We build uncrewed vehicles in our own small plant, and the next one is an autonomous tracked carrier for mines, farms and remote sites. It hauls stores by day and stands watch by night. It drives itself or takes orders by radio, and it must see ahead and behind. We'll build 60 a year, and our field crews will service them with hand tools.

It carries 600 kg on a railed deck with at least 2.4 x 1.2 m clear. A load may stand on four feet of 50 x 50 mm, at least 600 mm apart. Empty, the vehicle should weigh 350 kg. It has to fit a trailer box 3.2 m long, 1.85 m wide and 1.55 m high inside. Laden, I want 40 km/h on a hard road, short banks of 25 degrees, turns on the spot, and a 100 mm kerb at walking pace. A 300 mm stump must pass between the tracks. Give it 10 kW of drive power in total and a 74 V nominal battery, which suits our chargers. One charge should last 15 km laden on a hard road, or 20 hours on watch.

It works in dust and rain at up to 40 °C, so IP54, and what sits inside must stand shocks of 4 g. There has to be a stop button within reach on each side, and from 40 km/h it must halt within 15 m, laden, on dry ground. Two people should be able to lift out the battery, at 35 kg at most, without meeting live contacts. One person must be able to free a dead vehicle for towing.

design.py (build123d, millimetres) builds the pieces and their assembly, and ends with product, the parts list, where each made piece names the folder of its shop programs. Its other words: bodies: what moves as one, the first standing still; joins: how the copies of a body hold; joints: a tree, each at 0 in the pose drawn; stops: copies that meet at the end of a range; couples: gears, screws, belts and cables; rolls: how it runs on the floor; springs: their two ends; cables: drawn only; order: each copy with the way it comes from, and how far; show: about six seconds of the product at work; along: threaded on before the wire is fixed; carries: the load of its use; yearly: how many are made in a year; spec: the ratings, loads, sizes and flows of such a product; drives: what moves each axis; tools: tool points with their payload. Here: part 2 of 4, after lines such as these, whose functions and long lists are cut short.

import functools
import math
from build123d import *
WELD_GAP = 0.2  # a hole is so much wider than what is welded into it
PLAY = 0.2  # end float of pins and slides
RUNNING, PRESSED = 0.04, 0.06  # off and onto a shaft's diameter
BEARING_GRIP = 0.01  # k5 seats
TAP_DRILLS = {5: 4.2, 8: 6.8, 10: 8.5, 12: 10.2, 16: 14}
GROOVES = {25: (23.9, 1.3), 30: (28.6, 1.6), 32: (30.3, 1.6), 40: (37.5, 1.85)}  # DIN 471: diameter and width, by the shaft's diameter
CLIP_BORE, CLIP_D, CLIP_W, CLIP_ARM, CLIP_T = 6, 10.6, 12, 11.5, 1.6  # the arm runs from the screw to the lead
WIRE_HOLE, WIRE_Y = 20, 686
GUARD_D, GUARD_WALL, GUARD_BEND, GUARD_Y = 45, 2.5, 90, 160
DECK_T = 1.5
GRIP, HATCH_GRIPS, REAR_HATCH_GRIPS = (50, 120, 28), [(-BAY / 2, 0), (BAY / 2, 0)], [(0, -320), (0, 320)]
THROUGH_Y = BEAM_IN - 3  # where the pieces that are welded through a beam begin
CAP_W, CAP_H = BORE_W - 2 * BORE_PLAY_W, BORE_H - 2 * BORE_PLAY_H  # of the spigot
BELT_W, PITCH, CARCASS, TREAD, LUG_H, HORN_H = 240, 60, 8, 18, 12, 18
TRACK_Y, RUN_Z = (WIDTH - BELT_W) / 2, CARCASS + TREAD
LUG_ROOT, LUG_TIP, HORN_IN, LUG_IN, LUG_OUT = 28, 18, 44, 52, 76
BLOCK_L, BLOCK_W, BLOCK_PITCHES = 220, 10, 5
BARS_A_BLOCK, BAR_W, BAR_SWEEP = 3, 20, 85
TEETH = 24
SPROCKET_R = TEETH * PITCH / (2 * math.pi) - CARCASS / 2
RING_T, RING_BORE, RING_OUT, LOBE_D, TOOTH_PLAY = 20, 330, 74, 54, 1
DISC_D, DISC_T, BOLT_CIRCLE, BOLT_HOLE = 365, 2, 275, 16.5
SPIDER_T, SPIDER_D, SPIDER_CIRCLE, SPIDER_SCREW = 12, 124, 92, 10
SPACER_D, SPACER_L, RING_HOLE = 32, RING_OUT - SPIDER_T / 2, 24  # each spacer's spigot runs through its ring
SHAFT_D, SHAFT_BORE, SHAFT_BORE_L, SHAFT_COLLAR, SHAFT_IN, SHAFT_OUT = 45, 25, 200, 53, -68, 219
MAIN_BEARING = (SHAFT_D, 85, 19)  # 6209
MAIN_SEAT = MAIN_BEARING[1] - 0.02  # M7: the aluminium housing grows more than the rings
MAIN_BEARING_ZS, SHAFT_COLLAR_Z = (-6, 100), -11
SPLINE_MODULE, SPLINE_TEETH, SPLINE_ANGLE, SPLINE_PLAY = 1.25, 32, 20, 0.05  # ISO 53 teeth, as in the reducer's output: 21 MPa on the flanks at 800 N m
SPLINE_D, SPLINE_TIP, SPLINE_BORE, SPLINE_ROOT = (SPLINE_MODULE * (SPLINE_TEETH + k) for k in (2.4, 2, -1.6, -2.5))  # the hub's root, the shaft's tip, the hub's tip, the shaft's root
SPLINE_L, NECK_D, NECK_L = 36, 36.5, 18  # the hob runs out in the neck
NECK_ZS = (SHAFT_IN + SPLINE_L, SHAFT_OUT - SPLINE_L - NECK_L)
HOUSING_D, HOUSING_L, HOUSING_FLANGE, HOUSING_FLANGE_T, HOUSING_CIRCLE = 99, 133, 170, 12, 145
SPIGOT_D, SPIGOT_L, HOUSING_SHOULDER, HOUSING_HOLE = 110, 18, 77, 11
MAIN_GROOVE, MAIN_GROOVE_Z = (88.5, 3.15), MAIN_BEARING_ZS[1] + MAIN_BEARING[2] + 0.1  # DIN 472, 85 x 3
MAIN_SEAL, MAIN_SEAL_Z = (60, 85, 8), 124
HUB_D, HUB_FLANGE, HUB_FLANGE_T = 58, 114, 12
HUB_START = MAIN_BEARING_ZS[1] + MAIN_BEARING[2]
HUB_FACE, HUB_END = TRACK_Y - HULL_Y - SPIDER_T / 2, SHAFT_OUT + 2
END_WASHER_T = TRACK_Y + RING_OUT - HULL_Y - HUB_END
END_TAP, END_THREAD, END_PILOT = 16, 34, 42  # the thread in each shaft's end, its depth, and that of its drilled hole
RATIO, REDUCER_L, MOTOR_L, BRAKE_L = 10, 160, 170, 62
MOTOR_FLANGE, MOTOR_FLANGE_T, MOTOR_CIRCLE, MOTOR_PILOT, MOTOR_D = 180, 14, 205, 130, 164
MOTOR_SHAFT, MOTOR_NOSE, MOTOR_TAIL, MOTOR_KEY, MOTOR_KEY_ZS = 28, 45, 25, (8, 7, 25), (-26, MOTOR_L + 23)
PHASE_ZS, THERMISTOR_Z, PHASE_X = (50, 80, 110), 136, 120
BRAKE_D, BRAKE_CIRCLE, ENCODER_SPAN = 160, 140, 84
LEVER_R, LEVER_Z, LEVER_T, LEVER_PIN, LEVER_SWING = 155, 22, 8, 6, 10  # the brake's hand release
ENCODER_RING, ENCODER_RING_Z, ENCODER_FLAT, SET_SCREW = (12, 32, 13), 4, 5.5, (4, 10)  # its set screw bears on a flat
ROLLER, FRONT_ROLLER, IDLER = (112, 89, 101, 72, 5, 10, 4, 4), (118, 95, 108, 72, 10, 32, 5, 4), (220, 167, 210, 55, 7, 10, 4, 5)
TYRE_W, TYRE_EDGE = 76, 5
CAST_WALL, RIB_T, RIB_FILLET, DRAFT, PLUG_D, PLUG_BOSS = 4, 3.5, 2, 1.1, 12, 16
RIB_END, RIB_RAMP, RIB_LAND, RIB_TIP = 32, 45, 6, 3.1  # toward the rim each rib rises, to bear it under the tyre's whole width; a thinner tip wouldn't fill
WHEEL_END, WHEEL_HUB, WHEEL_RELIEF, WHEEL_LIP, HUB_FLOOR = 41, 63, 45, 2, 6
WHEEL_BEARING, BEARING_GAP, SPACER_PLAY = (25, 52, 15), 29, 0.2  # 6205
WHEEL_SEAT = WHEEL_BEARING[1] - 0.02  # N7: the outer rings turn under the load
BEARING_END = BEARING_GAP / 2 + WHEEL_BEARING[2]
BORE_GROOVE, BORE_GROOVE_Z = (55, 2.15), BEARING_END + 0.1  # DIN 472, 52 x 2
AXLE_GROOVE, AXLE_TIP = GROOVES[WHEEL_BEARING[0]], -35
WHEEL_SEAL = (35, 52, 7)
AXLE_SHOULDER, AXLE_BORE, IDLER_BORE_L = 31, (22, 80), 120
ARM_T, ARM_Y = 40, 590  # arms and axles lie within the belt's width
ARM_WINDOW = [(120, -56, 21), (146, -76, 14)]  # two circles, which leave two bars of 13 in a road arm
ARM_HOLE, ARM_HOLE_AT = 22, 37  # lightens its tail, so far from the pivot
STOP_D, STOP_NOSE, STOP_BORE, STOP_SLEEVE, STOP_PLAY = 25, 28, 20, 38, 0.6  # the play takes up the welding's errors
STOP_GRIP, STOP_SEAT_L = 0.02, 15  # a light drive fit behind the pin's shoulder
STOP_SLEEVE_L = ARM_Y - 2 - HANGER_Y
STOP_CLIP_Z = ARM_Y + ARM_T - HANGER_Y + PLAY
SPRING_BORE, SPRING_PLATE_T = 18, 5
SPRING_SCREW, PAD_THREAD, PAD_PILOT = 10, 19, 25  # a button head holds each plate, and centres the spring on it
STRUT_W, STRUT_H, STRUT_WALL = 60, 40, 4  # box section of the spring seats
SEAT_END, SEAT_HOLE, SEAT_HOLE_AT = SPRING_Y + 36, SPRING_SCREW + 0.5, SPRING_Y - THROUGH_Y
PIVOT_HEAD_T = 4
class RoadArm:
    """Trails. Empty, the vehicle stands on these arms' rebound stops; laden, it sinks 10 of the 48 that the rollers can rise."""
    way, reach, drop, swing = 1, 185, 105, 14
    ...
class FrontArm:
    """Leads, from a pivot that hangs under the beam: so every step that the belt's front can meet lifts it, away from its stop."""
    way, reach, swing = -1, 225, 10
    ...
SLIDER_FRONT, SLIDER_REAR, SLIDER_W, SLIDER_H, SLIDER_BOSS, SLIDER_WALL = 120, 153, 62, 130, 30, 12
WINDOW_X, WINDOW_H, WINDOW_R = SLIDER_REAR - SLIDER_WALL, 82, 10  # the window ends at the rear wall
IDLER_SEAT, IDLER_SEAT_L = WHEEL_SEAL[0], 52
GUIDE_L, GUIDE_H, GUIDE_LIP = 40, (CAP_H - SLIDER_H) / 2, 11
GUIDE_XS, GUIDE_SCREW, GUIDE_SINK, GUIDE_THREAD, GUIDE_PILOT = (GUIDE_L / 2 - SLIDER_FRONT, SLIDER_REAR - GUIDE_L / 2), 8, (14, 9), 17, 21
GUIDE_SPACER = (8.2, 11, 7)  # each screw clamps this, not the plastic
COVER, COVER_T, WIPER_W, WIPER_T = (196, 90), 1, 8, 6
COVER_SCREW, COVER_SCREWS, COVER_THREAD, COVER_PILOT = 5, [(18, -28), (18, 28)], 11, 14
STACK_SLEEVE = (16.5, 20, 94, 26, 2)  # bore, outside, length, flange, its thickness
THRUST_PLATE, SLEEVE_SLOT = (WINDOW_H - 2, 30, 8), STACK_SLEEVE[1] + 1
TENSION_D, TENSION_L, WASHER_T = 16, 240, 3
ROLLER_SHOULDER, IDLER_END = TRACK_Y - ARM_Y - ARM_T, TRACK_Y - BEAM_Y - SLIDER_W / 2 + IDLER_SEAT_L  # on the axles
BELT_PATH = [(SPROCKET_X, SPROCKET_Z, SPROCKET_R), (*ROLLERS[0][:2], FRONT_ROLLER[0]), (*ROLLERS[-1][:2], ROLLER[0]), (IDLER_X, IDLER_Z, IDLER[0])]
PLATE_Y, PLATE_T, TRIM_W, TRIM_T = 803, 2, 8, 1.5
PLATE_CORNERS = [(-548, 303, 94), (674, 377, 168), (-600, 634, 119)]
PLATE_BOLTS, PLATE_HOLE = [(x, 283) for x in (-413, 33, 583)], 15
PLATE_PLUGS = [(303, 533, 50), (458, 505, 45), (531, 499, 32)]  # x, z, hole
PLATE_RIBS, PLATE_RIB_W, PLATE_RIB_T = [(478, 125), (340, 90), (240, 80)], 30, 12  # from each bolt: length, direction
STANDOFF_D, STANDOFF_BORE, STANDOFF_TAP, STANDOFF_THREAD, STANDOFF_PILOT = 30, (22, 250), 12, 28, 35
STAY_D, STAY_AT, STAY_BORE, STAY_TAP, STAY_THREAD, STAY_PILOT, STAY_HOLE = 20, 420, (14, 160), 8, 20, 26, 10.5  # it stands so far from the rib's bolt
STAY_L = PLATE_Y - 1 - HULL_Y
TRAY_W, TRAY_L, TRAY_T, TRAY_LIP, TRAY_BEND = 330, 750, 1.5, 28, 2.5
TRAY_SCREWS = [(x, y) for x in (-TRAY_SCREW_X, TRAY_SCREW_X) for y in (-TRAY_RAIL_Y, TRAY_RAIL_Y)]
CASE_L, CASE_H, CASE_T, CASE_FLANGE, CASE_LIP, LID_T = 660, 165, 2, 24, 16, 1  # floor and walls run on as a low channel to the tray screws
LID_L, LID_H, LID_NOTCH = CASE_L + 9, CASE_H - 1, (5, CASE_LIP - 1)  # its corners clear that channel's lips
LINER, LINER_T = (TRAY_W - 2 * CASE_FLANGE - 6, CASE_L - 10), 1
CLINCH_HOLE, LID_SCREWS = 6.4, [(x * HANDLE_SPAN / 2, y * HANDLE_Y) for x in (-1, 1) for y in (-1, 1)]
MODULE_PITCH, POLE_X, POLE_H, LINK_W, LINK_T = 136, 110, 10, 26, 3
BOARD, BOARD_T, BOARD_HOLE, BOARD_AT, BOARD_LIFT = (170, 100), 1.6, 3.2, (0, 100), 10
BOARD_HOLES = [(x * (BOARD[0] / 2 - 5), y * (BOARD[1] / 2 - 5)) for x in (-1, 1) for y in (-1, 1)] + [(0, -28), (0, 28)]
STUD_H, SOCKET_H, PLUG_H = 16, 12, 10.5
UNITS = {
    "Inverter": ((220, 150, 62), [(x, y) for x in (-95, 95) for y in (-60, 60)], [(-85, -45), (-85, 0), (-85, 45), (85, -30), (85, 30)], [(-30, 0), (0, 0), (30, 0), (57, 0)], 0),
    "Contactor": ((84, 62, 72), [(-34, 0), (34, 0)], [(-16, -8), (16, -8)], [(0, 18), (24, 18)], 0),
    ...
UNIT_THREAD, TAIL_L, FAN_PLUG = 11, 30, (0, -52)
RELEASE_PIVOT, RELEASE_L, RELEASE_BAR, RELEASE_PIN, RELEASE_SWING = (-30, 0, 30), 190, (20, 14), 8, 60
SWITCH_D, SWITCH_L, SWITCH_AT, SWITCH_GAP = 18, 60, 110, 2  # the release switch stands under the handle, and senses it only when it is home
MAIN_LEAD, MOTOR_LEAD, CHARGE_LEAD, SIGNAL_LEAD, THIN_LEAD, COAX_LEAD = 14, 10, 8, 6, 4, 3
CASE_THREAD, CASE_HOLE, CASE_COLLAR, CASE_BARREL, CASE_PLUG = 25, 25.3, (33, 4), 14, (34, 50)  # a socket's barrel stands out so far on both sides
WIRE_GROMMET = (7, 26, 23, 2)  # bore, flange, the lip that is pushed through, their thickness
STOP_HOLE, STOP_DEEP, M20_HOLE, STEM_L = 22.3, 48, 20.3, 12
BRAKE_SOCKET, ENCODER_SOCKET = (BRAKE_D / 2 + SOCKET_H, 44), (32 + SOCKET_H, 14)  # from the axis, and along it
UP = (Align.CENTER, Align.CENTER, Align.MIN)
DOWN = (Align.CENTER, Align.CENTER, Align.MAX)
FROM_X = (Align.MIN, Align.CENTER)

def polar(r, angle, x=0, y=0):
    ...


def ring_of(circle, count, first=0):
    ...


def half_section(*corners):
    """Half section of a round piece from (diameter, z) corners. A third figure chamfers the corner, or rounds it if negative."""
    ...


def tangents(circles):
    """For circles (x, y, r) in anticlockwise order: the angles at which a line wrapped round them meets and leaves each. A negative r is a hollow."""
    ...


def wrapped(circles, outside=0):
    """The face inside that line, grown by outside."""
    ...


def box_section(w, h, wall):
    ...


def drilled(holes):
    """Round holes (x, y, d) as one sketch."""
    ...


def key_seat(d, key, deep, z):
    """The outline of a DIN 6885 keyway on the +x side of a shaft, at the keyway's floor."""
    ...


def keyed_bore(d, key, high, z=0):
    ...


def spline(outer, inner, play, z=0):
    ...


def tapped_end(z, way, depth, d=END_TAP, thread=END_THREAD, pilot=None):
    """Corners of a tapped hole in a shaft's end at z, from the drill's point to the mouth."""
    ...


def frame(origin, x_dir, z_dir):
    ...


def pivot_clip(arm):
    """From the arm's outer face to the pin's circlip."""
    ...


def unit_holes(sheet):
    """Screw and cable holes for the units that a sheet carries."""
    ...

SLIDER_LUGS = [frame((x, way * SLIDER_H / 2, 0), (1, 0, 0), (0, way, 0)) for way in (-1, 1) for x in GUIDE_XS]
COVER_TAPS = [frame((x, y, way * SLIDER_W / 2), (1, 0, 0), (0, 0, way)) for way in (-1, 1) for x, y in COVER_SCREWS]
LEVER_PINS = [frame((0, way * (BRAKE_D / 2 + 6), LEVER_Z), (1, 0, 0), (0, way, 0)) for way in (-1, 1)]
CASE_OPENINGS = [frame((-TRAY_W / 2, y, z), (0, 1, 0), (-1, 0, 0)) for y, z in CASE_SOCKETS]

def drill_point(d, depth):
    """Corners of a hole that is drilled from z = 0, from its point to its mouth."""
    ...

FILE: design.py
def make_stop_pin():
    """Takes half of the laden vehicle on one roller. It is tapped in last, with the arm jacked up against its spring, and comes out with a drift.
    z runs inward from the arm's outer face."""
    shank_d, (groove, wide), shoulder, end = STOP_D - 2 * RUNNING, GROOVES[STOP_D], STOP_CLIP_Z - PLAY - STOP_SLEEVE_L, STOP_CLIP_Z + 5
    with BuildPart() as pin:
        revolve(half_section((STOP_BORE, 0), (STOP_NOSE, 0, 1), (STOP_NOSE, shoulder), (STOP_D + STOP_GRIP, shoulder), (STOP_D + STOP_GRIP, shoulder + STOP_SEAT_L), (shank_d, shoulder + STOP_SEAT_L + 1),
                             (shank_d, STOP_CLIP_Z), (groove, STOP_CLIP_Z), (groove, STOP_CLIP_Z + wide), (shank_d, STOP_CLIP_Z + wide), (shank_d, end, 1), (STOP_BORE, end)))
    return pin.part


def make_plate_standoff():
    length = PLATE_Y - PLATE_RIB_T - THROUGH_Y
    with BuildPart() as standoff:
        revolve(half_section(*drill_point(*STANDOFF_BORE), (STANDOFF_D, 0), (STANDOFF_D, length), *tapped_end(length, -1, STANDOFF_PILOT, STANDOFF_TAP, STANDOFF_THREAD)[::-1]))
    return standoff.part


def make_spring_seat():
    """Only one wall is drilled: the nut lies inside, so that the screw doesn't crush the box."""
    with BuildPart() as seat:
        extrude(box_section(STRUT_W, STRUT_H, STRUT_WALL), SEAT_END - THROUGH_Y)
        with Locations((SEAT_HOLE_AT, 0, STRUT_H / 2)):
            Hole(SEAT_HOLE / 2, 2 * STRUT_WALL)
    return seat.part


def spring_plate(arm):
    with BuildPart() as plate:
        Cylinder(arm.plate / 2, SPRING_PLATE_T, align=UP)
        Hole(SEAT_HOLE / 2)
    return plate.part


def make_spring_plate():
    return spring_plate(RoadArm)


def make_front_plate():
    return spring_plate(FrontArm)


def plate_rib(length):
    """Bonded behind the side plate; it leads a push on the plate's free edge to the bolt at x = 0."""
    with BuildPart() as rib:
        with Locations((-PLATE_RIB_W / 2 - 5, 0, 0)):
            Box(length + PLATE_RIB_W / 2 + 5, PLATE_RIB_W, PLATE_RIB_T, align=(Align.MIN, Align.CENTER, Align.CENTER))
        Hole(PLATE_HOLE / 2)
    return rib.part


def make_front_rib():
    with BuildPart() as rib:
        add(plate_rib(PLATE_RIBS[0][0]))
        with Locations((STAY_AT, 0)):
            Hole((STAY_D + WELD_GAP) / 2)
    return rib.part


def make_plate_stay():
    """Welded into the front rib, and screwed from inside the hull, so that the plate shows no fourth bolt."""
    with BuildPart() as stay:
        revolve(half_section(*drill_point(*STAY_BORE), (STAY_D, 0), (STAY_D, STAY_L), *tapped_end(STAY_L, -1, STAY_PILOT, STAY_TAP, STAY_THREAD)[::-1]))
    return stay.part


def make_middle_rib():
    return plate_rib(PLATE_RIBS[1][0])


def make_rear_rib():
    return plate_rib(PLATE_RIBS[2][0])


def make_side_plate():
    with BuildPart() as plate:
        extrude(wrapped(PLATE_CORNERS), PLATE_T)
        extrude(drilled([(*at, PLATE_HOLE) for at in PLATE_BOLTS] + PLATE_PLUGS), PLATE_T, mode=Mode.SUBTRACT)
    return plate.part


# ======== wheels, arms and the idler's slide

def lean(height):
    """What the draft adds to a diameter over that height."""
    return 2 * height * math.tan(math.radians(DRAFT))


@functools.cache
def wheel_casting(wheel, stock=0):
    """A ribbed drum, closed on its outer face. With stock: as it leaves the sand."""
    _, drum, seat, face, ribs, rib_top, rim_wall, face_wall = wheel
    lip, floor, top, tip = -TYRE_W / 2, face_wall - face, WHEEL_END + stock, RIB_TIP if rib_top < RIB_END else RIB_T
    outer, inner, rim = 2 * (seat + WHEEL_LIP), 2 * (drum - CAST_WALL), 2 * (seat - rim_wall)
    band = [(outer + lean(top - lip + CAST_WALL), top)] if stock else [(outer + lean(CAST_WALL), lip), (2 * seat, lip), (2 * seat, top, 1)]
    with BuildPart() as casting:
        revolve(half_section((0, -face), (2 * drum - lean(face + lip - CAST_WALL), -face, -4), (2 * drum, lip - CAST_WALL, -3), (outer, lip - CAST_WALL), *band,
                             (rim + lean(stock), top), (rim - lean(WHEEL_END - lip - 6), lip + 6), (rim - 14, lip), (inner, lip),
                             (inner - lean(lip - floor), floor, -3), (WHEEL_HUB + lean(WHEEL_END - floor), floor, -4), (WHEEL_HUB - lean(stock), top), (0, top)))
        for k in range(ribs):
            for start, end, z0, z1 in ((WHEEL_HUB / 2 - 2, drum - CAST_WALL / 2 - 1, floor - 1, lip), (WHEEL_HUB / 2 - 2, seat - CAST_WALL / 2 - 1, lip, RIB_END)):
                with BuildSketch(rib_plane(start, 360 * k / ribs)):
                    Polygon(*[(way * (tip + lean(RIB_END - z)) / 2, z) for way, z in ((-1, z0), (1, z0), (1, z1), (-1, z1))], align=None)
                extrude(amount=end - start)
        flanks = [face for face in casting.faces().filter_by(GeomType.PLANE) if abs(face.normal_at().Z) < 0.1]
        fillet([edge for face in flanks for edge in face.edges() if abs(edge.center().Z - RIB_END) > 0.01], RIB_FILLET)
        if rib_top < RIB_END:
            hub = [(WHEEL_HUB + lean(WHEEL_END - z), z) for z in (RIB_END, rib_top)]
            revolve(half_section(*hub, (rim - 2 * RIB_RAMP, rib_top), (rim - 2 * RIB_LAND, RIB_END)), mode=Mode.SUBTRACT)
    return casting.part


def rib_plane(r, angle):
    return Plane(polar(r, angle), x_dir=polar(1, angle + 90), z_dir=polar(1, angle))


def wheel_bore(floor):
    """Seat for two bearings, a circlip and a seal."""
    d, (groove, wide) = WHEEL_SEAT, BORE_GROOVE
    return half_section((0, floor), (WHEEL_RELIEF, floor), (WHEEL_RELIEF, -BEARING_END), (d, -BEARING_END), (d, BORE_GROOVE_Z), (groove, BORE_GROOVE_Z),
                        (groove, BORE_GROOVE_Z + wide), (d, BORE_GROOVE_Z + wide), (d, WHEEL_END - 1), (d + 2, WHEEL_END), (0, WHEEL_END))


def make_roller():
    with BuildPart() as roller:
        add(wheel_casting(ROLLER))
        revolve(wheel_bore(HUB_FLOOR - ROLLER[3]), mode=Mode.SUBTRACT)
    return roller.part


def make_front_roller():
    with BuildPart() as roller:
        add(wheel_casting(FRONT_ROLLER))
        revolve(wheel_bore(PLUG_BOSS - FRONT_ROLLER[3]), mode=Mode.SUBTRACT)
        Hole(PLUG_D / 2)  # tapped for the grease plug
    return roller.part


def make_idler():
    with BuildPart() as idler:
        add(wheel_casting(IDLER))
        revolve(wheel_bore(HUB_FLOOR - IDLER[3]), mode=Mode.SUBTRACT)
    return idler.part


def tyre(wheel):
    """Vulcanised onto the primed rim."""
    outer, bore, half = 2 * wheel[0], 2 * wheel[2], TYRE_W / 2
    with BuildPart() as band:
        revolve(half_section((bore, -half), (outer, -half, -TYRE_EDGE), (outer, half, -TYRE_EDGE), (bore, half)))
    return band.part


def make_roller_tyre():
    return tyre(ROLLER)


def make_front_tyre():
    return tyre(FRONT_ROLLER)


def make_idler_tyre():
    return tyre(IDLER)


def axle_nose():
    """Corners from the tip over the bearing seats to the seal's land."""
    d, (groove, wide) = WHEEL_BEARING[0] + BEARING_GRIP, AXLE_GROOVE
    return [(0, AXLE_TIP), (d, AXLE_TIP, 1), (d, -BEARING_END - wide), (groove, -BEARING_END - wide), (groove, -BEARING_END), (d, -BEARING_END),
            (d, BEARING_END), (AXLE_SHOULDER, BEARING_END), (AXLE_SHOULDER, BEARING_END + 2), (WHEEL_SEAL[0], BEARING_END + 4)]


def arm_axle(arm, bore=None):
    """Pressed into the arm up to its shoulder, with a circlip behind."""
    seat, (groove, wide), clip = arm.seat + PRESSED, GROOVES[arm.seat], ROLLER_SHOULDER + ARM_T
    lead_in, end = arm.seat - RUNNING, TRACK_Y - ARM_Y + 5
    inside = [(d, end - z) for d, z in drill_point(*bore)[::-1]] if bore else [(0, end)]
    with BuildPart() as shaft:
        revolve(half_section(*axle_nose(), (WHEEL_SEAL[0], ROLLER_SHOULDER, 0.5), (seat, ROLLER_SHOULDER), (seat, clip - 2), (lead_in, clip - 1), (lead_in, clip), (groove, clip),
                             (groove, clip + wide), (lead_in, clip + wide), (lead_in, end, 1), *inside))
    return shaft.part


def make_roller_axle():
    return arm_axle(RoadArm, AXLE_BORE)


def make_front_axle():
    return arm_axle(FrontArm)


def make_idler_axle():
    """Without a step where it leaves the slide block; a bolt draws its end onto the floor of its seat."""
    slip = IDLER_SEAT - RUNNING
    with BuildPart() as shaft:
        revolve(half_section(*axle_nose(), (IDLER_SEAT, WHEEL_END + 4), (slip, WHEEL_END + 5), (slip, IDLER_END, 1), *tapped_end(IDLER_END, -1, IDLER_BORE_L)[::-1]))
    return shaft.part


def spacer(bore, outer, length):
    with BuildPart() as sleeve:
        revolve(half_section((bore, 0), (outer, 0, 0.4), (outer, length, 0.4), (bore, length)))
    return sleeve.part


def make_bearing_spacer():
    return spacer(WHEEL_BEARING[0] + SPACER_PLAY, AXLE_SHOULDER, BEARING_GAP)


def arm_outline(arm):
    """From the tail, which holds the stop's slot, along the underside to the axle, and back over the spring's pad."""
    tail = [(*polar(arm.stop_r, arm.stop_angle - swung), arm.tail) for swung in (arm.swing, 0)]
    pad = [(arm.spring_at + arm.plate / 2 - 8, arm.pad - 10, 10), (arm.spring_at - arm.plate / 2 - 9, arm.pad + 15, -15)]
    boss = [(0, 0, arm.pivot_boss)]
    under, over = (boss, boss + [(10, 80, -40)]) if arm is FrontArm else ([], boss)
    return wrapped(tail + under + [(arm.reach, -arm.drop, arm.seat_boss)] + pad + over)


def arm_window():
    return wrapped(ARM_WINDOW)


def arm_hole():
    return drilled([(*polar(ARM_HOLE_AT, RoadArm.stop_angle - RoadArm.swing / 2), ARM_HOLE)])


def arm_slot(arm):
    """The stop meets its ends at rebound and at full bump."""
    spare = math.degrees(STOP_PLAY / arm.stop_r)
    with BuildSketch() as slot:
        with BuildLine(mode=Mode.PRIVATE) as middle:
            CenterArc((0, 0), arm.stop_r, arm.stop_angle - arm.swing + spare, arm.swing - 2 * spare)
        SlotArc(middle.edge(), arm.stop + 2 * STOP_PLAY)
    return slot.sketch


def arm_seats(arm):
    return [(0, 0, arm.pivot), (arm.reach, -arm.drop, arm.seat)]


def swing_arm(arm, *windows):
    with BuildPart() as link:
        extrude(arm_outline(arm), ARM_T / 2, both=True)
        extrude(drilled(arm_seats(arm)), ARM_T, both=True, mode=Mode.SUBTRACT)
        chamfer([edge for edge in link.edges().filter_by(GeomType.CIRCLE) if edge.is_closed], 0.5)
        for opening in (arm_slot(arm), *windows):
            extrude(opening, ARM_T, both=True, mode=Mode.SUBTRACT)
        with Locations(frame((arm.spring_at, arm.pad, 0), (1, 0, 0), (0, 1, 0))):
            Cylinder(SPRING_SCREW / 2, PAD_THREAD, align=DOWN, mode=Mode.SUBTRACT)
            Cylinder(TAP_DRILLS[SPRING_SCREW] / 2, PAD_PILOT, align=DOWN, mode=Mode.SUBTRACT)
    return link.part


def make_roller_arm():
    return swing_arm(RoadArm, arm_window(), arm_hole())


def make_front_arm():
    return swing_arm(FrontArm)


def pivot_pin(arm):
    """z runs inward from the arm's outer face. Its nickel takes half of the journal's play."""
    seat, journal, (groove, wide), clip = arm.pivot + PRESSED, arm.pivot - 2 * RUNNING, GROOVES[arm.pivot], pivot_clip(arm)
    with BuildPart() as pin:
        revolve(half_section((arm.pivot_bore, -PIVOT_HEAD_T), (arm.pivot_head, -PIVOT_HEAD_T, 1), (arm.pivot_head, 0), (seat, 0), (seat, ARM_T - 2), (journal, ARM_T - 1),
                             (journal, clip), (groove, clip), (groove, clip + wide), (journal, clip + wide), (journal, clip + 6, 1), (arm.pivot_bore, clip + 6)))
    return pin.part


def make_pivot_pin():
    return pivot_pin(RoadArm)


def make_front_pin():
    return pivot_pin(FrontArm)


def slider_outline():
    """Two legs reach forward from the axle's boss, and a frame for the springs rearward; each ends in a lug for a guide."""
    top, frame_top, front_lug, rear_lug = SLIDER_H / 2, WINDOW_H / 2 + SLIDER_WALL, GUIDE_L - SLIDER_FRONT, SLIDER_REAR - GUIDE_L
    under = top - SLIDER_WALL - 2
    half = [(SLIDER_REAR, top), (rear_lug, top), (rear_lug - 20, frame_top), (SLIDER_BOSS, frame_top), (5, SLIDER_BOSS), (-20, SLIDER_BOSS),
            (front_lug, top), (-SLIDER_FRONT, top), (-SLIDER_FRONT, under), (front_lug, under), (-SLIDER_BOSS, 22)]
    with BuildSketch() as outline:
        Polygon(*half, *[(x, -y) for x, y in half[::-1]], align=None)
        hollows = [(x, way * y, 0) for x, y in (half[2], half[4], half[5], *half[9:]) for way in (-1, 1)]
        fillet([outline.vertices().sort_by_distance(at)[0] for at in hollows], WINDOW_R)
    return outline.sketch


def slider_window():
    with BuildSketch() as window:
        with Locations((SLIDER_BOSS, 0)):
            RectangleRounded(WINDOW_X - SLIDER_BOSS, WINDOW_H, WINDOW_R, align=FROM_X)
    return window.sketch

def make_slide_block():
    """Runs inside the beam; z is the idler's axis. Screw, sleeve and springs go into the window from the side, through the slot in its rear wall."""
    with BuildPart() as block:
        extrude(slider_outline(), SLIDER_W / 2, both=True)
        extrude(slider_window(), SLIDER_W, both=True, mode=Mode.SUBTRACT)
        with Locations((SLIDER_REAR, 0, -SLEEVE_SLOT / 2)):
            Box(4 * SLIDER_WALL, SLEEVE_SLOT, SLIDER_W, align=UP, mode=Mode.SUBTRACT)
        with Locations((0, 0, SLIDER_W / 2)):
            CounterBoreHole(BOLT_HOLE / 2, IDLER_SEAT / 2, IDLER_SEAT_L)
        chamfer([e for e in block.edges().group_by(Axis.Z)[-1] if e.is_closed], 0.5)
        with Locations(*SLIDER_LUGS):
            Cylinder(GUIDE_SCREW / 2, GUIDE_THREAD, align=DOWN, mode=Mode.SUBTRACT)
            Cylinder(TAP_DRILLS[GUIDE_SCREW] / 2, GUIDE_PILOT, align=DOWN, mode=Mode.SUBTRACT)
        with Locations(*COVER_TAPS):
            Cylinder(COVER_SCREW / 2, COVER_THREAD, align=DOWN, mode=Mode.SUBTRACT)
            Cylinder(TAP_DRILLS[COVER_SCREW] / 2, COVER_PILOT, align=DOWN, mode=Mode.SUBTRACT)
    return block.part


def make_slot_cover():
    """Overlaps the beam's slot at both ends of the slide; the axle, or its bolt's head, fills the hole."""
    with BuildPart() as cover:
        with BuildSketch():
            RectangleRounded(*COVER, WIPER_W + 2)
        extrude(amount=COVER_T)
        extrude(drilled([(0, 0, IDLER_SEAT + 0.6), *[(*at, COVER_SCREW + 0.5) for at in COVER_SCREWS]]), COVER_T, mode=Mode.SUBTRACT)
    return cover.part


def make_slot_wiper():
    """Oiled felt, drawn free: the web squeezes it by 1."""
    with BuildPart() as felt:
        with BuildSketch():
            RectangleRounded(*COVER, WIPER_W + 2)
            RectangleRounded(*[size - 2 * WIPER_W for size in COVER], 2, mode=Mode.SUBTRACT)
        extrude(amount=WIPER_T)
    return felt.part


def make_slide_guide():
    """A shoe astride each lug: it leads the overhung idler's moment into the beam's corners, not its thin webs."""
    with BuildPart() as guide:
        with Locations((0, 0, GUIDE_H)):
            Box(GUIDE_L, CAP_W, GUIDE_H + GUIDE_LIP, align=DOWN)
            chamfer(guide.edges().group_by(Axis.Z)[-1], 1)
            CounterBoreHole((GUIDE_SPACER[1] + PLAY) / 2, GUIDE_SINK[0] / 2, GUIDE_SINK[1])
        Box(GUIDE_L, SLIDER_W + PLAY, GUIDE_LIP, align=DOWN, mode=Mode.SUBTRACT)
    return guide.part


def make_thrust_plate():
    """Screwed tight under the tension screw's head; the window keeps both from turning."""
    with BuildPart() as plate:
        with BuildSketch():
            RectangleRounded(*THRUST_PLATE[:2], 3)
        extrude(amount=THRUST_PLATE[2])
        Hole(TENSION_D / 2)
    return plate.part


def make_stack_sleeve():
    """Keeps the disc springs off the screw's thread; its flange is welded to the thrust plate."""
    bore, outer, length, flange, thick = STACK_SLEEVE
    with BuildPart() as sleeve:
        revolve(half_section((bore, 0), (flange, 0, 0.4), (flange, thick), (outer, thick), (outer, length, 0.6), (bore, length)))
    return sleeve.part


# ======== sprocket and its bearings

def make_bearing_housing():
    bore, (groove, wide) = MAIN_SEAT, MAIN_GROOVE
    with BuildPart() as housing:
        revolve(half_section((HOUSING_SHOULDER, -SPIGOT_L), (SPIGOT_D - RUNNING, -SPIGOT_L, 1), (SPIGOT_D - RUNNING, 0), (HOUSING_FLANGE, 0, 0.5), (HOUSING_FLANGE, HOUSING_FLANGE_T, 1),
                             (HOUSING_D + 16, HOUSING_FLANGE_T), (HOUSING_D, HOUSING_FLANGE_T + 20), (HOUSING_D, HOUSING_L, 1), (bore, HOUSING_L, 1),
                             (bore, MAIN_GROOVE_Z + wide), (groove, MAIN_GROOVE_Z + wide), (groove, MAIN_GROOVE_Z), (bore, MAIN_GROOVE_Z),
                             (bore, MAIN_BEARING_ZS[0]), (HOUSING_SHOULDER, MAIN_BEARING_ZS[0])))
        with PolarLocations(HOUSING_CIRCLE / 2, 6):
            Hole(HOUSING_HOLE / 2)
    return housing.part


def shaft_blank():
    seat, slip, first, collar, (inner, outer) = SHAFT_D + BEARING_GRIP, SHAFT_D - RUNNING, MAIN_BEARING_ZS[0], SHAFT_COLLAR_Z, NECK_ZS
    with BuildPart() as blank:
        revolve(half_section((SHAFT_BORE, SHAFT_IN), (SPLINE_TIP, SHAFT_IN, 1), (SPLINE_TIP, inner), (NECK_D, inner), (NECK_D, inner + NECK_L), (slip, inner + NECK_L), (slip, collar),
                             (SHAFT_COLLAR, collar, 0.5), (SHAFT_COLLAR, first, 0.5), (seat, first), (seat, HUB_START - 1), (slip, HUB_START), (slip, outer, 0.5),
                             (NECK_D, outer), (NECK_D, outer + NECK_L), (SPLINE_TIP, outer + NECK_L), (SPLINE_TIP, SHAFT_OUT, 1), *tapped_end(SHAFT_OUT, -1, END_PILOT)[::-1],
                             *tapped_end(SHAFT_IN, 1, SHAFT_BORE_L, pilot=SHAFT_BORE)[:2]))
    return blank.part


def make_drive_shaft():
    with BuildPart() as shaft:
        add(shaft_blank())
        for z in (SHAFT_IN, SHAFT_OUT - SPLINE_L):
            with BuildSketch(Plane.XY.offset(z)):
                Circle(SHAFT_D / 2)
                add(spline(SPLINE_D, SPLINE_ROOT, -SPLINE_PLAY), mode=Mode.SUBTRACT)
            extrude(amount=SPLINE_L, mode=Mode.SUBTRACT)
    return shaft.part


def make_shaft_spacer():
    return spacer(SHAFT_D + SPACER_PLAY, SHAFT_COLLAR, MAIN_BEARING_ZS[1] - MAIN_BEARING_ZS[0] - MAIN_BEARING[2])


def hub_blank():
    """The plain bore centres the hub on the shaft; the rest is broached."""
    neck, back, step = MAIN_SEAL[0], HUB_FACE - HUB_FLANGE_T, SHAFT_OUT - SPLINE_L - 4
    with BuildPart() as blank:
        revolve(half_section((SHAFT_D, HUB_START, 1), (neck - 4, HUB_START), (neck, HUB_START + 4), (neck, back), (HUB_FLANGE, back, 1), (HUB_FLANGE, HUB_FACE, 1),
                             (HUB_D, HUB_FACE), (HUB_D, HUB_END, 1), (SPLINE_BORE, HUB_END), (SPLINE_BORE, step + 3), (SHAFT_D, step)))
    return blank.part


def make_sprocket_hub():
    with BuildPart() as hub:
        add(hub_blank())
        extrude(spline(SPLINE_D, SPLINE_ROOT, SPLINE_PLAY), HUB_END, mode=Mode.SUBTRACT)
        with PolarLocations(SPIDER_CIRCLE / 2, 6, 30):
            Hole(SPIDER_SCREW / 2)
    return hub.part


def make_end_washer():
    with BuildPart() as washer:
        Cylinder(HUB_D / 2, END_WASHER_T, align=UP)
        Hole(BOLT_HOLE / 2)
    return washer.part


def make_spider():
    corners = [circle for k in range(3) for circle in ((*polar(BOLT_CIRCLE / 2, 120 * k), LOBE_D / 2), (*polar(SPIDER_D / 2 + 80, 120 * k + 60), -80))]
    with BuildPart() as spider:
        extrude(wrapped(corners), SPIDER_T)
        Hole(HUB_D / 2 + 0.15)
        with PolarLocations(SPIDER_CIRCLE / 2, 6, 30):
            Hole((SPIDER_SCREW + 1) / 2)
        with PolarLocations(BOLT_CIRCLE / 2, 3):
            Hole(BOLT_HOLE / 2)
    return spider.part


def make_toothed_ring():
    """The belt lies on the teeth's tips, and its lugs in the gaps."""
    root, tip, deep = LUG_ROOT / 2 + TOOTH_PLAY, LUG_TIP / 2 + TOOTH_PLAY, LUG_H + TOOTH_PLAY
    with BuildPart() as ring:
        with BuildSketch() as outline:
            Circle(SPROCKET_R)
            with PolarLocations(SPROCKET_R, TEETH):
                Polygon((-deep, -tip), (0, -root), (0, root), (-deep, tip), align=None, mode=Mode.SUBTRACT)
            fillet(outline.vertices(), 4)
            Circle(RING_BORE / 2, mode=Mode.SUBTRACT)
            with PolarLocations(BOLT_CIRCLE / 2, 3):
                Circle(LOBE_D / 2)
                Rectangle((RING_BORE - BOLT_CIRCLE) / 2 + 5, LOBE_D, align=FROM_X)
            fillet([v for v in outline.vertices() if abs(math.hypot(v.X, v.Y) - RING_BORE / 2) < 0.01], 15)
        extrude(amount=RING_T)
        with PolarLocations(BOLT_CIRCLE / 2, 3):
            Hole(RING_HOLE / 2)
    return ring.part


def make_ring_spacer():
    """The bolt, tightened to 110 N m, clamps the spigot, so that no preload rests on the plastic ring."""
    spigot, shoulder = RING_HOLE - RUNNING, SPACER_L - RING_T
    with BuildPart() as sleeve:
        revolve(half_section((BOLT_HOLE, 0), (SPACER_D, 0, 0.4), (SPACER_D, shoulder), (spigot, shoulder), (spigot, SPACER_L, 0.4), (BOLT_HOLE, SPACER_L)))
    return sleeve.part


def make_sprocket_disc():
    with BuildPart() as disc:
        Cylinder(DISC_D / 2, DISC_T, align=UP)
        with Locations((0, 0), *ring_of(BOLT_CIRCLE, 3)):
            Hole(BOLT_HOLE / 2)
    return disc.part


# ======== trays, battery case and control board

def channel(width, height, thickness, mouth):
    """A folded section that stands on z = 0 and is open at the top over the width mouth; without a mouth, a plain U."""
    whole = height if mouth else 2 * height
    with BuildSketch(Plane.XZ) as section:
        with Locations((0, whole / 2)):
            RectangleRounded(width, whole, TRAY_BEND + thickness)
            RectangleRounded(width - 2 * thickness, whole - 2 * thickness, TRAY_BEND, mode=Mode.SUBTRACT)
        with Locations((0, whole / 2)):
            Rectangle(mouth or width, whole, align=(Align.CENTER, Align.MIN), mode=Mode.SUBTRACT)
    return section.sketch


def tray(name, height, mouth=0, more=(), length=TRAY_L, thick=TRAY_T):
    with BuildPart() as sheet:
        extrude(channel(TRAY_W, height, thick, mouth), length / 2, both=True)
        if length < TRAY_L:
            extrude(channel(TRAY_W, CASE_LIP, thick, 0), TRAY_L / 2, both=True)
        extrude(drilled([*unit_holes(name), *[(*at, 7) for at in TRAY_SCREWS], *more]), thick, mode=Mode.SUBTRACT)
    return sheet.part


def make_power_tray():
    return tray("Power tray", TRAY_LIP)


def make_control_tray():
    return tray("Control tray", TRAY_LIP, more=[(BOARD_AT[0] + x, BOARD_AT[1] + y, 4.2) for x, y in BOARD_HOLES])


def make_battery_case():
    with BuildPart() as case:
        add(tray("Battery case", CASE_H, TRAY_W - 2 * CASE_FLANGE, length=CASE_L, thick=CASE_T))
        with Locations(*[(x, y, CASE_H) for x, y in LID_SCREWS]):
            Hole(CLINCH_HOLE / 2, 2 * CASE_T)
        with Locations(*CASE_OPENINGS):
            Hole(CASE_HOLE / 2, 2 * CASE_T)
    return case.part


def make_battery_lid():
    """Drawn upside down, with its x across the vehicle. It stays on: the three plugs are drawn, and the battery is lifted out by its handles."""
    with BuildPart() as lid:
        extrude(channel(LID_L, LID_H, LID_T, 0), TRAY_W / 2, both=True)
        with Locations(*[(0, way * (TRAY_W - LID_NOTCH[0]) / 2, LID_H) for way in (-1, 1)]):
            Box(LID_L, *LID_NOTCH, align=DOWN, mode=Mode.SUBTRACT)
        extrude(drilled([(-y, -x, 5.5) for x, y in LID_SCREWS]), LID_T, mode=Mode.SUBTRACT)
    return lid.part


def make_lid_liner():
    """Keeps the lid off the live poles."""
    with BuildPart() as liner:
        with BuildSketch():
            RectangleRounded(*LINER, 10)
        extrude(amount=LINER_T)
    return liner.part


def make_cell_link():
    with BuildPart() as link:
        with BuildSketch():
            SlotCenterToCenter(MODULE_PITCH, LINK_W, rotation=90)
        extrude(amount=LINK_T)
        with GridLocations(0, MODULE_PITCH, 1, 2):
            Hole(9 / 2)
    return link.part


def make_control_board():
    with BuildPart() as board:
        Box(*BOARD, BOARD_T, align=UP)
        with Locations(*BOARD_HOLES):
            Hole(BOARD_HOLE / 2)
    return board.part


# ======== bought: the belt

def belt_stretches():
    """The belt's arcs and straights, by their length at the steel cords."""
    stretches = []
    for (x, y, r), following, (start, end) in zip(BELT_PATH, BELT_PATH[1:] + BELT_PATH[:1], tangents(BELT_PATH)):
        stretches.append((math.radians(end - start) * (r + CARCASS / 2), (x, y, r), start, True))
        stretches.append((math.dist(polar(r, end, x, y), polar(following[2], end, *following[:2])), (x, y, r), end, False))
    return stretches


BELT_L = sum(stretch[0] for stretch in belt_stretches())
LINKS_IN_BELT = round(BELT_L / PITCH)


def on_belt(pitches):
    """The place on the belt's inner face so many pitches after the sprocket's foremost gap; its x points out of the loop."""
    stretches = belt_stretches()
    along = (math.radians((180 - stretches[0][2]) % 360) * (SPROCKET_R + CARCASS / 2) + pitches * BELT_L / LINKS_IN_BELT) % BELT_L
    for length, (x, y, r), angle, curved in stretches:
        if along <= length:
            angle += math.degrees(along / (r + CARCASS / 2)) * curved
            return Location(polar(0 if curved else along, angle + 90, *polar(r, angle, x, y)), angle)
        along -= length


def belt_layer(inner, outer):
    with BuildSketch() as layer:
        add(wrapped(BELT_PATH, outer))
        add(wrapped(BELT_PATH, inner), mode=Mode.SUBTRACT)
    return layer.sketch


def lug_pair():
    """Two drive lugs, each with a guide horn at its inner end."""
    with BuildPart() as lugs:
        for high, start, end in ((HORN_H, HORN_IN, LUG_IN), (LUG_H, LUG_IN, LUG_OUT)):
            tip = LUG_ROOT - (LUG_ROOT - LUG_TIP) * high / LUG_H
            with BuildSketch(Plane.XY.offset(start), Plane.XY.offset(-end)):
                Polygon((-high, -tip / 2), (0, -LUG_ROOT / 2), (2, -LUG_ROOT / 2), (2, LUG_ROOT / 2), (0, LUG_ROOT / 2), (-high, tip / 2), align=None)
            extrude(amount=end - start)
    return lugs.part


def make_track():
    half, blocks, out = BELT_W / 2, LINKS_IN_BELT // BLOCK_PITCHES, CARCASS + TREAD
    step = LINKS_IN_BELT / blocks
    with BuildPart() as chevron:
        with BuildSketch(Plane.YZ.offset(-HORN_H)):
            edge = [(-BAR_SWEEP / 2, -half + BLOCK_W + 2), (BAR_SWEEP / 2, 0), (-BAR_SWEEP / 2, half - BLOCK_W - 2)]
            Polygon(*[(y + BAR_W / 2, z) for y, z in edge], *[(y - BAR_W / 2, z) for y, z in edge[::-1]], align=None)
        extrude(amount=HORN_H + out + CARCASS, dir=(1, 0, 0))
    with BuildPart() as bars:
        with Locations(*[on_belt(k * step / BARS_A_BLOCK) for k in range(blocks * BARS_A_BLOCK)]):
            add(chevron.part)
        extrude(belt_layer(CARCASS / 2, out), half, both=True, mode=Mode.INTERSECT)
    with BuildSketch() as edge_blocks:
        add(belt_layer(-HORN_H, out))
        with Locations(*[on_belt(k * step) * Pos(CARCASS, 0) for k in range(blocks)]):
            Rectangle(2 * TREAD, step * PITCH - BLOCK_L, align=FROM_X, mode=Mode.SUBTRACT)
    with BuildPart() as belt:
        extrude(belt_layer(0, CARCASS), half - BLOCK_W, both=True)
        for start in (-half, half - BLOCK_W):
            extrude(Pos(0, 0, start) * edge_blocks.sketch, BLOCK_W)
        with Locations(*[on_belt(k) for k in range(LINKS_IN_BELT)]):
            add(lug_pair())
        add(bars.part)
    return belt.part


# ======== bought: reducer, motor, brake and encoder; z runs inward from each one's mounting face

def motor_flange(z):
    with BuildSketch(Plane.XY.offset(z)) as flange:
        RectangleRounded(MOTOR_FLANGE, MOTOR_FLANGE, 18)
    return flange.sketch


def make_reducer_housing():
    with BuildPart() as housing:
        revolve(half_section((SPIGOT_D, 0, 1), (HOUSING_FLANGE, 0, 1), (HOUSING_FLANGE, 24, 2), (110, 24), (110, 50), (150, 58), (150, 106), (110, 116), (110, REDUCER_L), (0, REDUCER_L), (0, 5), (SPIGOT_D, 5)))
        extrude(motor_flange(REDUCER_L), -18)
        revolve(half_section((0, 5), (70, 5), (70, 63), (127, 63), (127, 100), (46, 100), (46, REDUCER_L - 5), (MOTOR_PILOT, REDUCER_L - 5), (MOTOR_PILOT, REDUCER_L), (0, REDUCER_L)), mode=Mode.SUBTRACT)
        with PolarLocations(HOUSING_CIRCLE / 2, 6):
            Cylinder(10 / 2, 24, align=UP, mode=Mode.SUBTRACT)
        with Locations((0, 0, REDUCER_L)), PolarLocations(MOTOR_CIRCLE / 2, 4, 45):
            Cylinder(10 / 2, 18, align=DOWN, mode=Mode.SUBTRACT)
    return housing.part


def make_reducer_carrier():
    """The hollow output with its three planets; their teeth are left off"""
    with BuildPart() as carrier:
        revolve(half_section((0, 6), (69.9, 6), (69.9, 63.2), (116, 63.2), (116, 72), (0, 72)))
        with Locations((0, 0, 72)), PolarLocations(35, 3):
            Cylinder(28, 27.8, align=UP)
        extrude(spline(SPLINE_D, SPLINE_BORE, SPLINE_PLAY), 63, mode=Mode.SUBTRACT)
        Cylinder(SHAFT_D / 2, 18, align=UP, mode=Mode.SUBTRACT)
    return carrier.part


def make_reducer_sun():
    with BuildPart() as sun:
        revolve(half_section((0, 73), (13.6, 73), (13.6, 100.2), (45.9, 100.2), (45.9, REDUCER_L - 8), (0, REDUCER_L - 8)))
        extrude(keyed_bore(MOTOR_SHAFT, MOTOR_KEY, 3.3, REDUCER_L), -MOTOR_NOSE, mode=Mode.SUBTRACT)
    return sun.part


def make_motor_housing():
    with BuildPart() as housing:
        extrude(motor_flange(0), MOTOR_FLANGE_T)
        Cylinder(MOTOR_PILOT / 2, 4, align=DOWN)
        Cylinder(MOTOR_D / 2, MOTOR_L, align=UP)
        with Locations(*[(0, 0, z) for z in range(28, MOTOR_L - 24, 10)]):  # cooling fins
            Cylinder(MOTOR_D / 2, 6, align=UP, mode=Mode.SUBTRACT)
        Cylinder(MOTOR_D / 2 - 7, MOTOR_L, align=UP)
        with Locations((70, 0, 32)):  # terminal box
            Box(PHASE_X - STUD_H - 70, 56, 118, align=(Align.MIN, Align.CENTER, Align.MIN))
        with Locations(*[frame((PHASE_X, 0, z), (0, 1, 0), (1, 0, 0)) for z in (*PHASE_ZS, THERMISTOR_Z)]):
            Cylinder(6, STUD_H, align=DOWN)
        revolve(half_section((0, -4), (35, -4), (35, 16), (142, 16), (142, MOTOR_L - 22), (35, MOTOR_L - 22), (35, MOTOR_L), (0, MOTOR_L)), mode=Mode.SUBTRACT)
        with PolarLocations(MOTOR_CIRCLE / 2, 4, 45):
            Cylinder(11 / 2, MOTOR_FLANGE_T, align=UP, mode=Mode.SUBTRACT)
        with Locations((0, 0, MOTOR_L)), PolarLocations(BRAKE_CIRCLE / 2, 3, 60):
            Cylinder(8 / 2, 20, align=DOWN, mode=Mode.SUBTRACT)
    return housing.part


def make_motor_stator():
    with BuildPart() as stator:
        revolve(half_section((92, 42), (98, 42), (98, 24, -6), (134, 24, -6), (134, 42), (142, 42), (142, 122), (134, 122), (134, 140, -6), (98, 140, -6), (98, 122), (92, 122)))
    return stator.part


def make_motor_rotor():
    shoulder, tip = MOTOR_L + BRAKE_L + ENCODER_RING_Z, ENCODER_RING[0] - RUNNING / 2
    end = shoulder + ENCODER_RING[2] + 1
    with BuildPart() as rotor:
        revolve(half_section((0, -MOTOR_NOSE), (MOTOR_SHAFT, -MOTOR_NOSE, 1), (MOTOR_SHAFT, -6), (34.9, -6), (34.9, 16.2), (44, 16.2), (44, 42), (90, 42), (90, 122), (44, 122), (44, MOTOR_L - 22.2), (34.9, MOTOR_L - 22.2),
                             (34.9, MOTOR_L + 7.9), (MOTOR_TAIL, MOTOR_L + 7.9), (MOTOR_TAIL, MOTOR_L + 42, 1), (20, MOTOR_L + 42), (20, shoulder), (tip, shoulder), (tip, end, 0.5), (0, end)))
        with Locations((ENCODER_FLAT, 0, end)):
            Box(tip, tip, ENCODER_RING[2] - 1, align=(Align.MIN, Align.CENTER, Align.MAX), mode=Mode.SUBTRACT)
        for d, z in zip((MOTOR_SHAFT, MOTOR_TAIL), MOTOR_KEY_ZS):
            extrude(key_seat(d, MOTOR_KEY, 4, z), MOTOR_KEY[1], mode=Mode.SUBTRACT)
    return rotor.part


def make_brake_body():
    """Friction flange, spacer sleeves, sprung armature and coil, drawn released: 0.25 beside each lining."""
    with BuildPart() as body:
        Cylinder(BRAKE_D / 2, 7.75, align=UP)
        with PolarLocations(BRAKE_CIRCLE / 2, 3, 60):
            Cylinder(7, BRAKE_L, align=UP)
        revolve(half_section((0, 18.25), (BRAKE_D - 2, 18.25), (BRAKE_D - 2, 26), (BRAKE_D, 26), (BRAKE_D, BRAKE_L, 1.5), (0, BRAKE_L)))
        Hole(25)
        with PolarLocations(BRAKE_CIRCLE / 2, 3, 60):
            Hole(8.4 / 2)
        with Locations((0, 0, BRAKE_L)), GridLocations(0, ENCODER_SPAN, 1, 2):
            Cylinder(5 / 2, UNIT_THREAD, align=DOWN, mode=Mode.SUBTRACT)
        with Locations(frame((BRAKE_SOCKET[0], 0, BRAKE_SOCKET[1]), (0, 1, 0), (1, 0, 0))):
            Cylinder(7, SOCKET_H + 2, align=DOWN)
        with Locations((2 - BRAKE_D / 2, 0, BRAKE_L)):  # abutment for the release cable
            Box(LEVER_R + 12 - BRAKE_D / 2, 20, 6, align=(Align.MAX, Align.CENTER, Align.MAX))
        with Locations((-LEVER_R, 0)):
            Hole(SIGNAL_LEAD / 2 + 0.5)
        with Locations(*LEVER_PINS):
            Cylinder(LEVER_PIN / 2 + RUNNING, 20, align=DOWN, mode=Mode.SUBTRACT)
    return body.part


def make_brake_lever():
    """A stirrup round the brake, whose pins draw the armature off the disc."""
    with BuildPart() as lever:
        with BuildSketch(Plane.XY.offset(LEVER_Z)):
            Circle(BRAKE_D / 2 + 9)
            Rectangle(LEVER_R + 10, 16, align=(Align.MAX, Align.CENTER))
            Circle(BRAKE_D / 2 + 4, mode=Mode.SUBTRACT)
            with Locations((LEVER_PIN, 0)):
                Rectangle(BRAKE_D, 2 * BRAKE_D, align=FROM_X, mode=Mode.SUBTRACT)
        extrude(amount=LEVER_T / 2, both=True)
        with Locations(*LEVER_PINS):
            Cylinder(LEVER_PIN / 2, 20, align=DOWN)
    return lever.part


def make_brake_disc():
    with BuildPart() as disc:
        revolve(half_section((0, 8), (124, 8), (124, 18), (48, 18), (48, 38), (0, 38)))
        extrude(keyed_bore(MOTOR_TAIL, MOTOR_KEY, 3.3), 38, mode=Mode.SUBTRACT)
    return disc.part


def make_encoder_reader():
    with BuildPart() as reader:
        with BuildSketch():
            SlotCenterToCenter(ENCODER_SPAN, 18, rotation=90)
        extrude(amount=2)
        Cylinder(32, 28, align=UP)
        chamfer(reader.edges().group_by(Axis.Z)[-1], 2)
        with Locations(frame((ENCODER_SOCKET[0], 0, ENCODER_SOCKET[1]), (0, 1, 0), (1, 0, 0))):
            Cylinder(7, SOCKET_H + 2, align=DOWN)
        Cylinder(17, 20, align=UP, mode=Mode.SUBTRACT)
        with GridLocations(0, ENCODER_SPAN, 1, 2):
            Hole(5.5 / 2)
    return reader.part


def make_encoder_ring():
    with BuildPart() as magnet:
        add(spacer(*ENCODER_RING))
        with Locations(frame((0, 0, ENCODER_RING[2] / 2), (0, 1, 0), (1, 0, 0))):
            Cylinder(SET_SCREW[0] / 2, ENCODER_RING[1], align=UP, mode=Mode.SUBTRACT)
    return magnet.part


# ======== bought: electric units, standing on z = 0

def unit(name, fins=0):
    """The case of a unit, with its tapped holes, terminal studs, keyed sockets and tail."""
    (length, width, height), screws, studs, sockets, tail = UNITS[name]
    with BuildPart() as case:
        with BuildSketch():
            RectangleRounded(length, width, 6)
        extrude(amount=height)
        chamfer(case.faces().sort_by(Axis.Z)[-1].edges(), 2)
        if fins:
            with Locations((0, 0, height / 2 + 7)), GridLocations((length - 30) / fins, width, fins, 2):
                Box(6, 14, height - 14, mode=Mode.SUBTRACT)
        for x, y in studs:
            with Locations((x, y, height)):
                Cylinder(11, 6, align=UP)
                Cylinder(6, STUD_H, align=UP)
        for x, y in sockets:
            with Locations((x, y, height)):
                Box(20, 14, SOCKET_H, align=UP)
        if tail:
            Cylinder(tail / 2, TAIL_L, align=DOWN)
        with Locations(*screws):
            Cylinder(5 / 2, UNIT_THREAD, align=UP, mode=Mode.SUBTRACT)
    return case.part


def make_inverter():
    return unit("Inverter", 14)


def make_contactor():
    return unit("Contactor")


def make_bus_bar():
    return unit("Bus bar")


def make_brake_chopper():
    return unit("Brake chopper", 10)


def make_brake_resistor():
    """In a slotted cage, which keeps fingers off the winding; its inside is left off"""
    length, width, height = UNITS["Brake resistor"][0]
    with BuildPart() as cage:
        add(unit("Brake resistor", 24))
        with Locations((0, 0, height)), GridLocations(15, 0, 24, 1):
            Box(6, width - 30, 4, align=DOWN, mode=Mode.SUBTRACT)
    return cage.part


def make_branch_fuses():
    return unit("Branch fuses")


def air_way(name):
    """Louvres over a round duct; the filter mat behind them is left off"""
    (length, _, height), duct = UNITS[name][0], UNITS[name][4] - 4
    with BuildPart() as grille:
        add(unit(name))
        with Locations((0, 0, height - 4)):
            Cylinder(duct / 2, height + TAIL_L, align=DOWN, mode=Mode.SUBTRACT)
        with Locations((0, 0, height)), GridLocations(0, 10, 1, 11):
            Box(length - 40, 7, 6, align=DOWN, mode=Mode.SUBTRACT)
    return grille.part


def make_air_outlet():
    return air_way("Air outlet")


def make_filter_fan():
    """With the motor's hub, its struts and its plug; the impeller is left off"""
    with BuildPart() as fan:
        add(air_way("Filter fan"))
        with Locations((0, 0, -TAIL_L)):
            Cylinder(22, TAIL_L - 4, align=UP)
            with PolarLocations(0, 2):
                Box(UNITS["Filter fan"][4] - 2, 5, 3, align=UP)
            with Locations(FAN_PLUG):
                Box(16, 11, 10, align=UP)
    return fan.part


def make_converter():
    return unit("Converter", 12)


def make_computer():
    return unit("Computer", 14)


def make_radio():
    return unit("Radio", 8)


def make_navigation_unit():
    return unit("Navigation unit")


def make_stop_controller():
    return unit("Stop controller")


def make_main_fuse():
    return unit("Main fuse")


def make_battery_manager():
    return unit("Battery manager")


def make_cell_module():
    top = UNITS["Cell module"][0][2]
    with BuildPart() as module:
        add(unit("Cell module"))
        with Locations((-POLE_X, 0, top), (POLE_X, 0, top)):
            Box(LINK_W, LINK_W, POLE_H, align=UP)
        with Locations((-POLE_X, 0, top + POLE_H), (POLE_X, 0, top + POLE_H)):
            Cylinder(8 / 2, 16, align=DOWN, mode=Mode.SUBTRACT)
    return module.part


def window(name, rim, z):
    length, width, _ = UNITS[name][0]
    with BuildSketch(Plane.XY.offset(z)) as pane:
        RectangleRounded(length - 2 * rim, width - 2 * rim, 5)
    return pane.sketch


def make_lidar():
    with BuildPart() as lidar:
        add(unit("Lidar", 6))
        extrude(window("Lidar", 12, UNITS["Lidar"][0][2]), -3, mode=Mode.SUBTRACT)
    return lidar.part


def make_camera():
    top = UNITS["Camera"][0][2]
    with BuildPart() as camera:
        add(unit("Camera"))
        revolve(half_section((0, top), (40, top), (40, top + 12, 1), (32, top + 12), (28, top + 8), (0, top + 9)))
    return camera.part


def make_lamp():
    with BuildPart() as lamp:
        add(unit("Lamp"))
        extrude(window("Lamp", 12, UNITS["Lamp"][0][2]), -4, mode=Mode.SUBTRACT)
        extrude(window("Lamp", 10, UNITS["Lamp"][0][2] - 4), 3, mode=Mode.SUBTRACT)  # the lens lies under the bezel
    return lamp.part


def make_lamp_lens():
    with BuildPart() as lens:
        extrude(window("Lamp", 10, UNITS["Lamp"][0][2] - 4), 3)
    return lens.part


def make_isolator():
    top = UNITS["Isolator"][0][2]
    with BuildPart() as switch:
        add(unit("Isolator"))
        with Locations((0, 0, top)):
            Cylinder(26, 10, align=UP)
            Box(12, 56, 30, align=UP)
        with Locations((-16, 0, -TAIL_L), (16, 0, -TAIL_L)):
            Cylinder(6, STUD_H, align=DOWN)
    return switch.part


def make_charge_socket():
    top = UNITS["Charge socket"][0][2]
    with BuildPart() as socket:
        add(unit("Charge socket"))
        revolve(half_section((0, top), (46, top), (46, top + 8), (52, top + 8), (52, top + 24, 2), (0, top + 24)))  # with its dust cap
    return socket.part


def make_release_base():
    """With the cheeks for its handle, a rest under it and a bore for both cables; its ratchet is left off"""
    top, (x, _, z), (wide, thick) = UNITS["Release base"][0][2], RELEASE_PIVOT, RELEASE_BAR
    with BuildPart() as base:
        add(unit("Release base"))
        with Locations((x, 0, top)), GridLocations(0, wide + 2 * PLAY + 6, 1, 2):
            Box(28, 6, z + thick - top, align=UP)
        with Locations((40, 0, top)):
            Box(12, wide, z - thick / 2 - top, align=UP)
        with Locations(RELEASE_PIVOT):
            Cylinder(RELEASE_PIN / 2 + RUNNING, 2 * wide, rotation=(90, 0, 0), mode=Mode.SUBTRACT)
        Hole(8)
    return base.part


def make_release_handle():
    (x, _, z), (wide, thick) = RELEASE_PIVOT, RELEASE_BAR
    with BuildPart() as handle:
        with BuildSketch(Plane.XZ):
            with Locations((x + RELEASE_L / 2, z)):
                SlotCenterToCenter(RELEASE_L, thick)
        extrude(amount=wide / 2, both=True)
        with Locations(RELEASE_PIVOT):
            Cylinder(RELEASE_PIN / 2, wide + 12, rotation=(90, 0, 0))
    return handle.part


def make_release_switch():
    """Threaded all along; its face lies on z = 0."""
    with BuildPart() as switch:
        revolve(half_section((0, -SWITCH_L), (SWITCH_D, -SWITCH_L, 0.6), (SWITCH_D, 0, 0.6), (0, 0)))
    return switch.part


def make_case_socket():
    """Its contacts lie behind a finger guard, which is left off with them"""
    collar, thick = CASE_COLLAR
    with BuildPart() as body:
        revolve(half_section((0, -CASE_BARREL), (CASE_THREAD, -CASE_BARREL, 0.6), (CASE_THREAD, 0), (collar, 0), (collar, thick), (CASE_THREAD, thick),
                             (CASE_THREAD, thick + CASE_BARREL, 0.6), (0, thick + CASE_BARREL)))
    return body.part


def make_case_plug():
    """Its coupling ring stands on z = 0."""
    (d, length), ring_l = CASE_PLUG, CASE_BARREL + 2
    with BuildPart() as body:
        revolve(half_section((0, ring_l), (CASE_THREAD, ring_l), (CASE_THREAD, 0), (d, 0), (d, ring_l + 6, 1), (d - 6, ring_l + 6), (d - 6, length, -3), (0, length)))
    return body.part


def make_stop_body():
    with BuildPart() as body:
        revolve(half_section((0, -STOP_DEEP), (20, -STOP_DEEP), (20, -14), (22, -14), (22, 0), (60, 0), (60, 2), (29.5, 2), (29.5, 11, -1), (0, 11)))
    return body.part

def make_stop_head():
    with BuildPart() as head:
        revolve(half_section((0, 11), (18, 11), (18, 20), (40, 20, -1.5), (40, 39, -9), (0, 39)))
    return head.part


def fitting(outer, height, bore=0):
    """A round body on an M20 x 1.5 stem, which points to -z."""
    with BuildPart() as body:
        revolve(half_section((bore, -STEM_L), (20, -STEM_L, 0.6), (20, 0), (outer, 0), (outer, height, -3), (bore, height)))
    return body.part


def make_cable_gland():
    with BuildPart() as gland:
        add(fitting(23, 24, 7))
        with BuildSketch():
            RegularPolygon(12, 6, major_radius=False)
            Circle(10, mode=Mode.SUBTRACT)
        extrude(amount=6)
    return gland.part


def make_drain():
    return fitting(28, 9)


def make_aerial():
    return fitting(110, 12)


def blind_plug(hole):
    """Rubber, seated in the side plate, which stands on z = 0."""
    lip = hole + 6
    with BuildPart() as plug:
        revolve(half_section((0, -1.5), (lip, -1.5, 0.6), (lip, 0), (hole, 0), (hole, PLATE_T), (lip, PLATE_T), (lip, PLATE_T + 1.5, 0.6), (0, PLATE_T + 1.5)))
    return plug.part


def make_guard_plug():
    bore = GUARD_D - 2 * GUARD_WALL
    with BuildPart() as plug:
        revolve(half_section((bore - 7, -14), (bore - 4, -14, 0.5), (bore - 4, 0), (GUARD_D - 1, 0), (GUARD_D - 1, 1.5, -1), (0, 1.5), (0, 0), (bore - 7, 0)))
        for z in (-4, -8, -12):  # ribs, which bend back in the tube
            revolve(half_section((bore - 4, z), (bore + 0.8, z + 0.5), (bore + 0.8, z + 1), (bore - 4, z + 1)))
    return plug.part


def make_wire_grommet():
    bore, rim, lip, thick = WIRE_GROMMET
    with BuildPart() as rubber:
        Cylinder(rim / 2, thick, align=UP)
        fillet(rubber.edges(), 0.4 * thick)
        with Locations((0, 0, -DECK_T)):
            Cone(WIRE_HOLE / 2 - 0.5, lip / 2, thick, align=DOWN)
        Cylinder(WIRE_HOLE / 2, DECK_T, align=DOWN)
        Hole(bore / 2)
        fillet([e for e in rubber.edges().filter_by(GeomType.CIRCLE) if abs(e.radius - bore / 2) < 0.01], 0.2 * thick)
    return rubber.part


def make_lead_clip():
    """Screwed down on z, with the lead along x; band and rubber are drawn as one"""
    with BuildPart() as clip:
        with BuildSketch():
            Circle(CLIP_W / 2)
            Rectangle(CLIP_W, CLIP_ARM, align=(Align.CENTER, Align.MIN))
        extrude(amount=CLIP_T)
        with BuildSketch(Plane.YZ), Locations((CLIP_ARM, CLIP_D / 2)):
            Circle(CLIP_D / 2)
            Circle(CLIP_BORE / 2, mode=Mode.SUBTRACT)
        extrude(amount=CLIP_W / 2, both=True)
        Hole(5.3 / 2)
    return clip.part


def make_hatch_grip():
    """A closed cup with a ledge for the fingers; its flange lies on z = 0."""
    wide, length, deep = GRIP
    with BuildPart() as grip:
        with BuildSketch():
            RectangleRounded(wide, length, 6)
        extrude(amount=-deep)
        with BuildSketch():
            RectangleRounded(wide - 4, length - 4, 4)
        extrude(amount=2 - deep, mode=Mode.SUBTRACT)
        with BuildSketch():
            RectangleRounded(wide + 16, length + 16, 10)
            with Locations((7, 0)):
                RectangleRounded(wide - 20, length - 8, 4, mode=Mode.SUBTRACT)
        extrude(amount=2)
    return grip.part
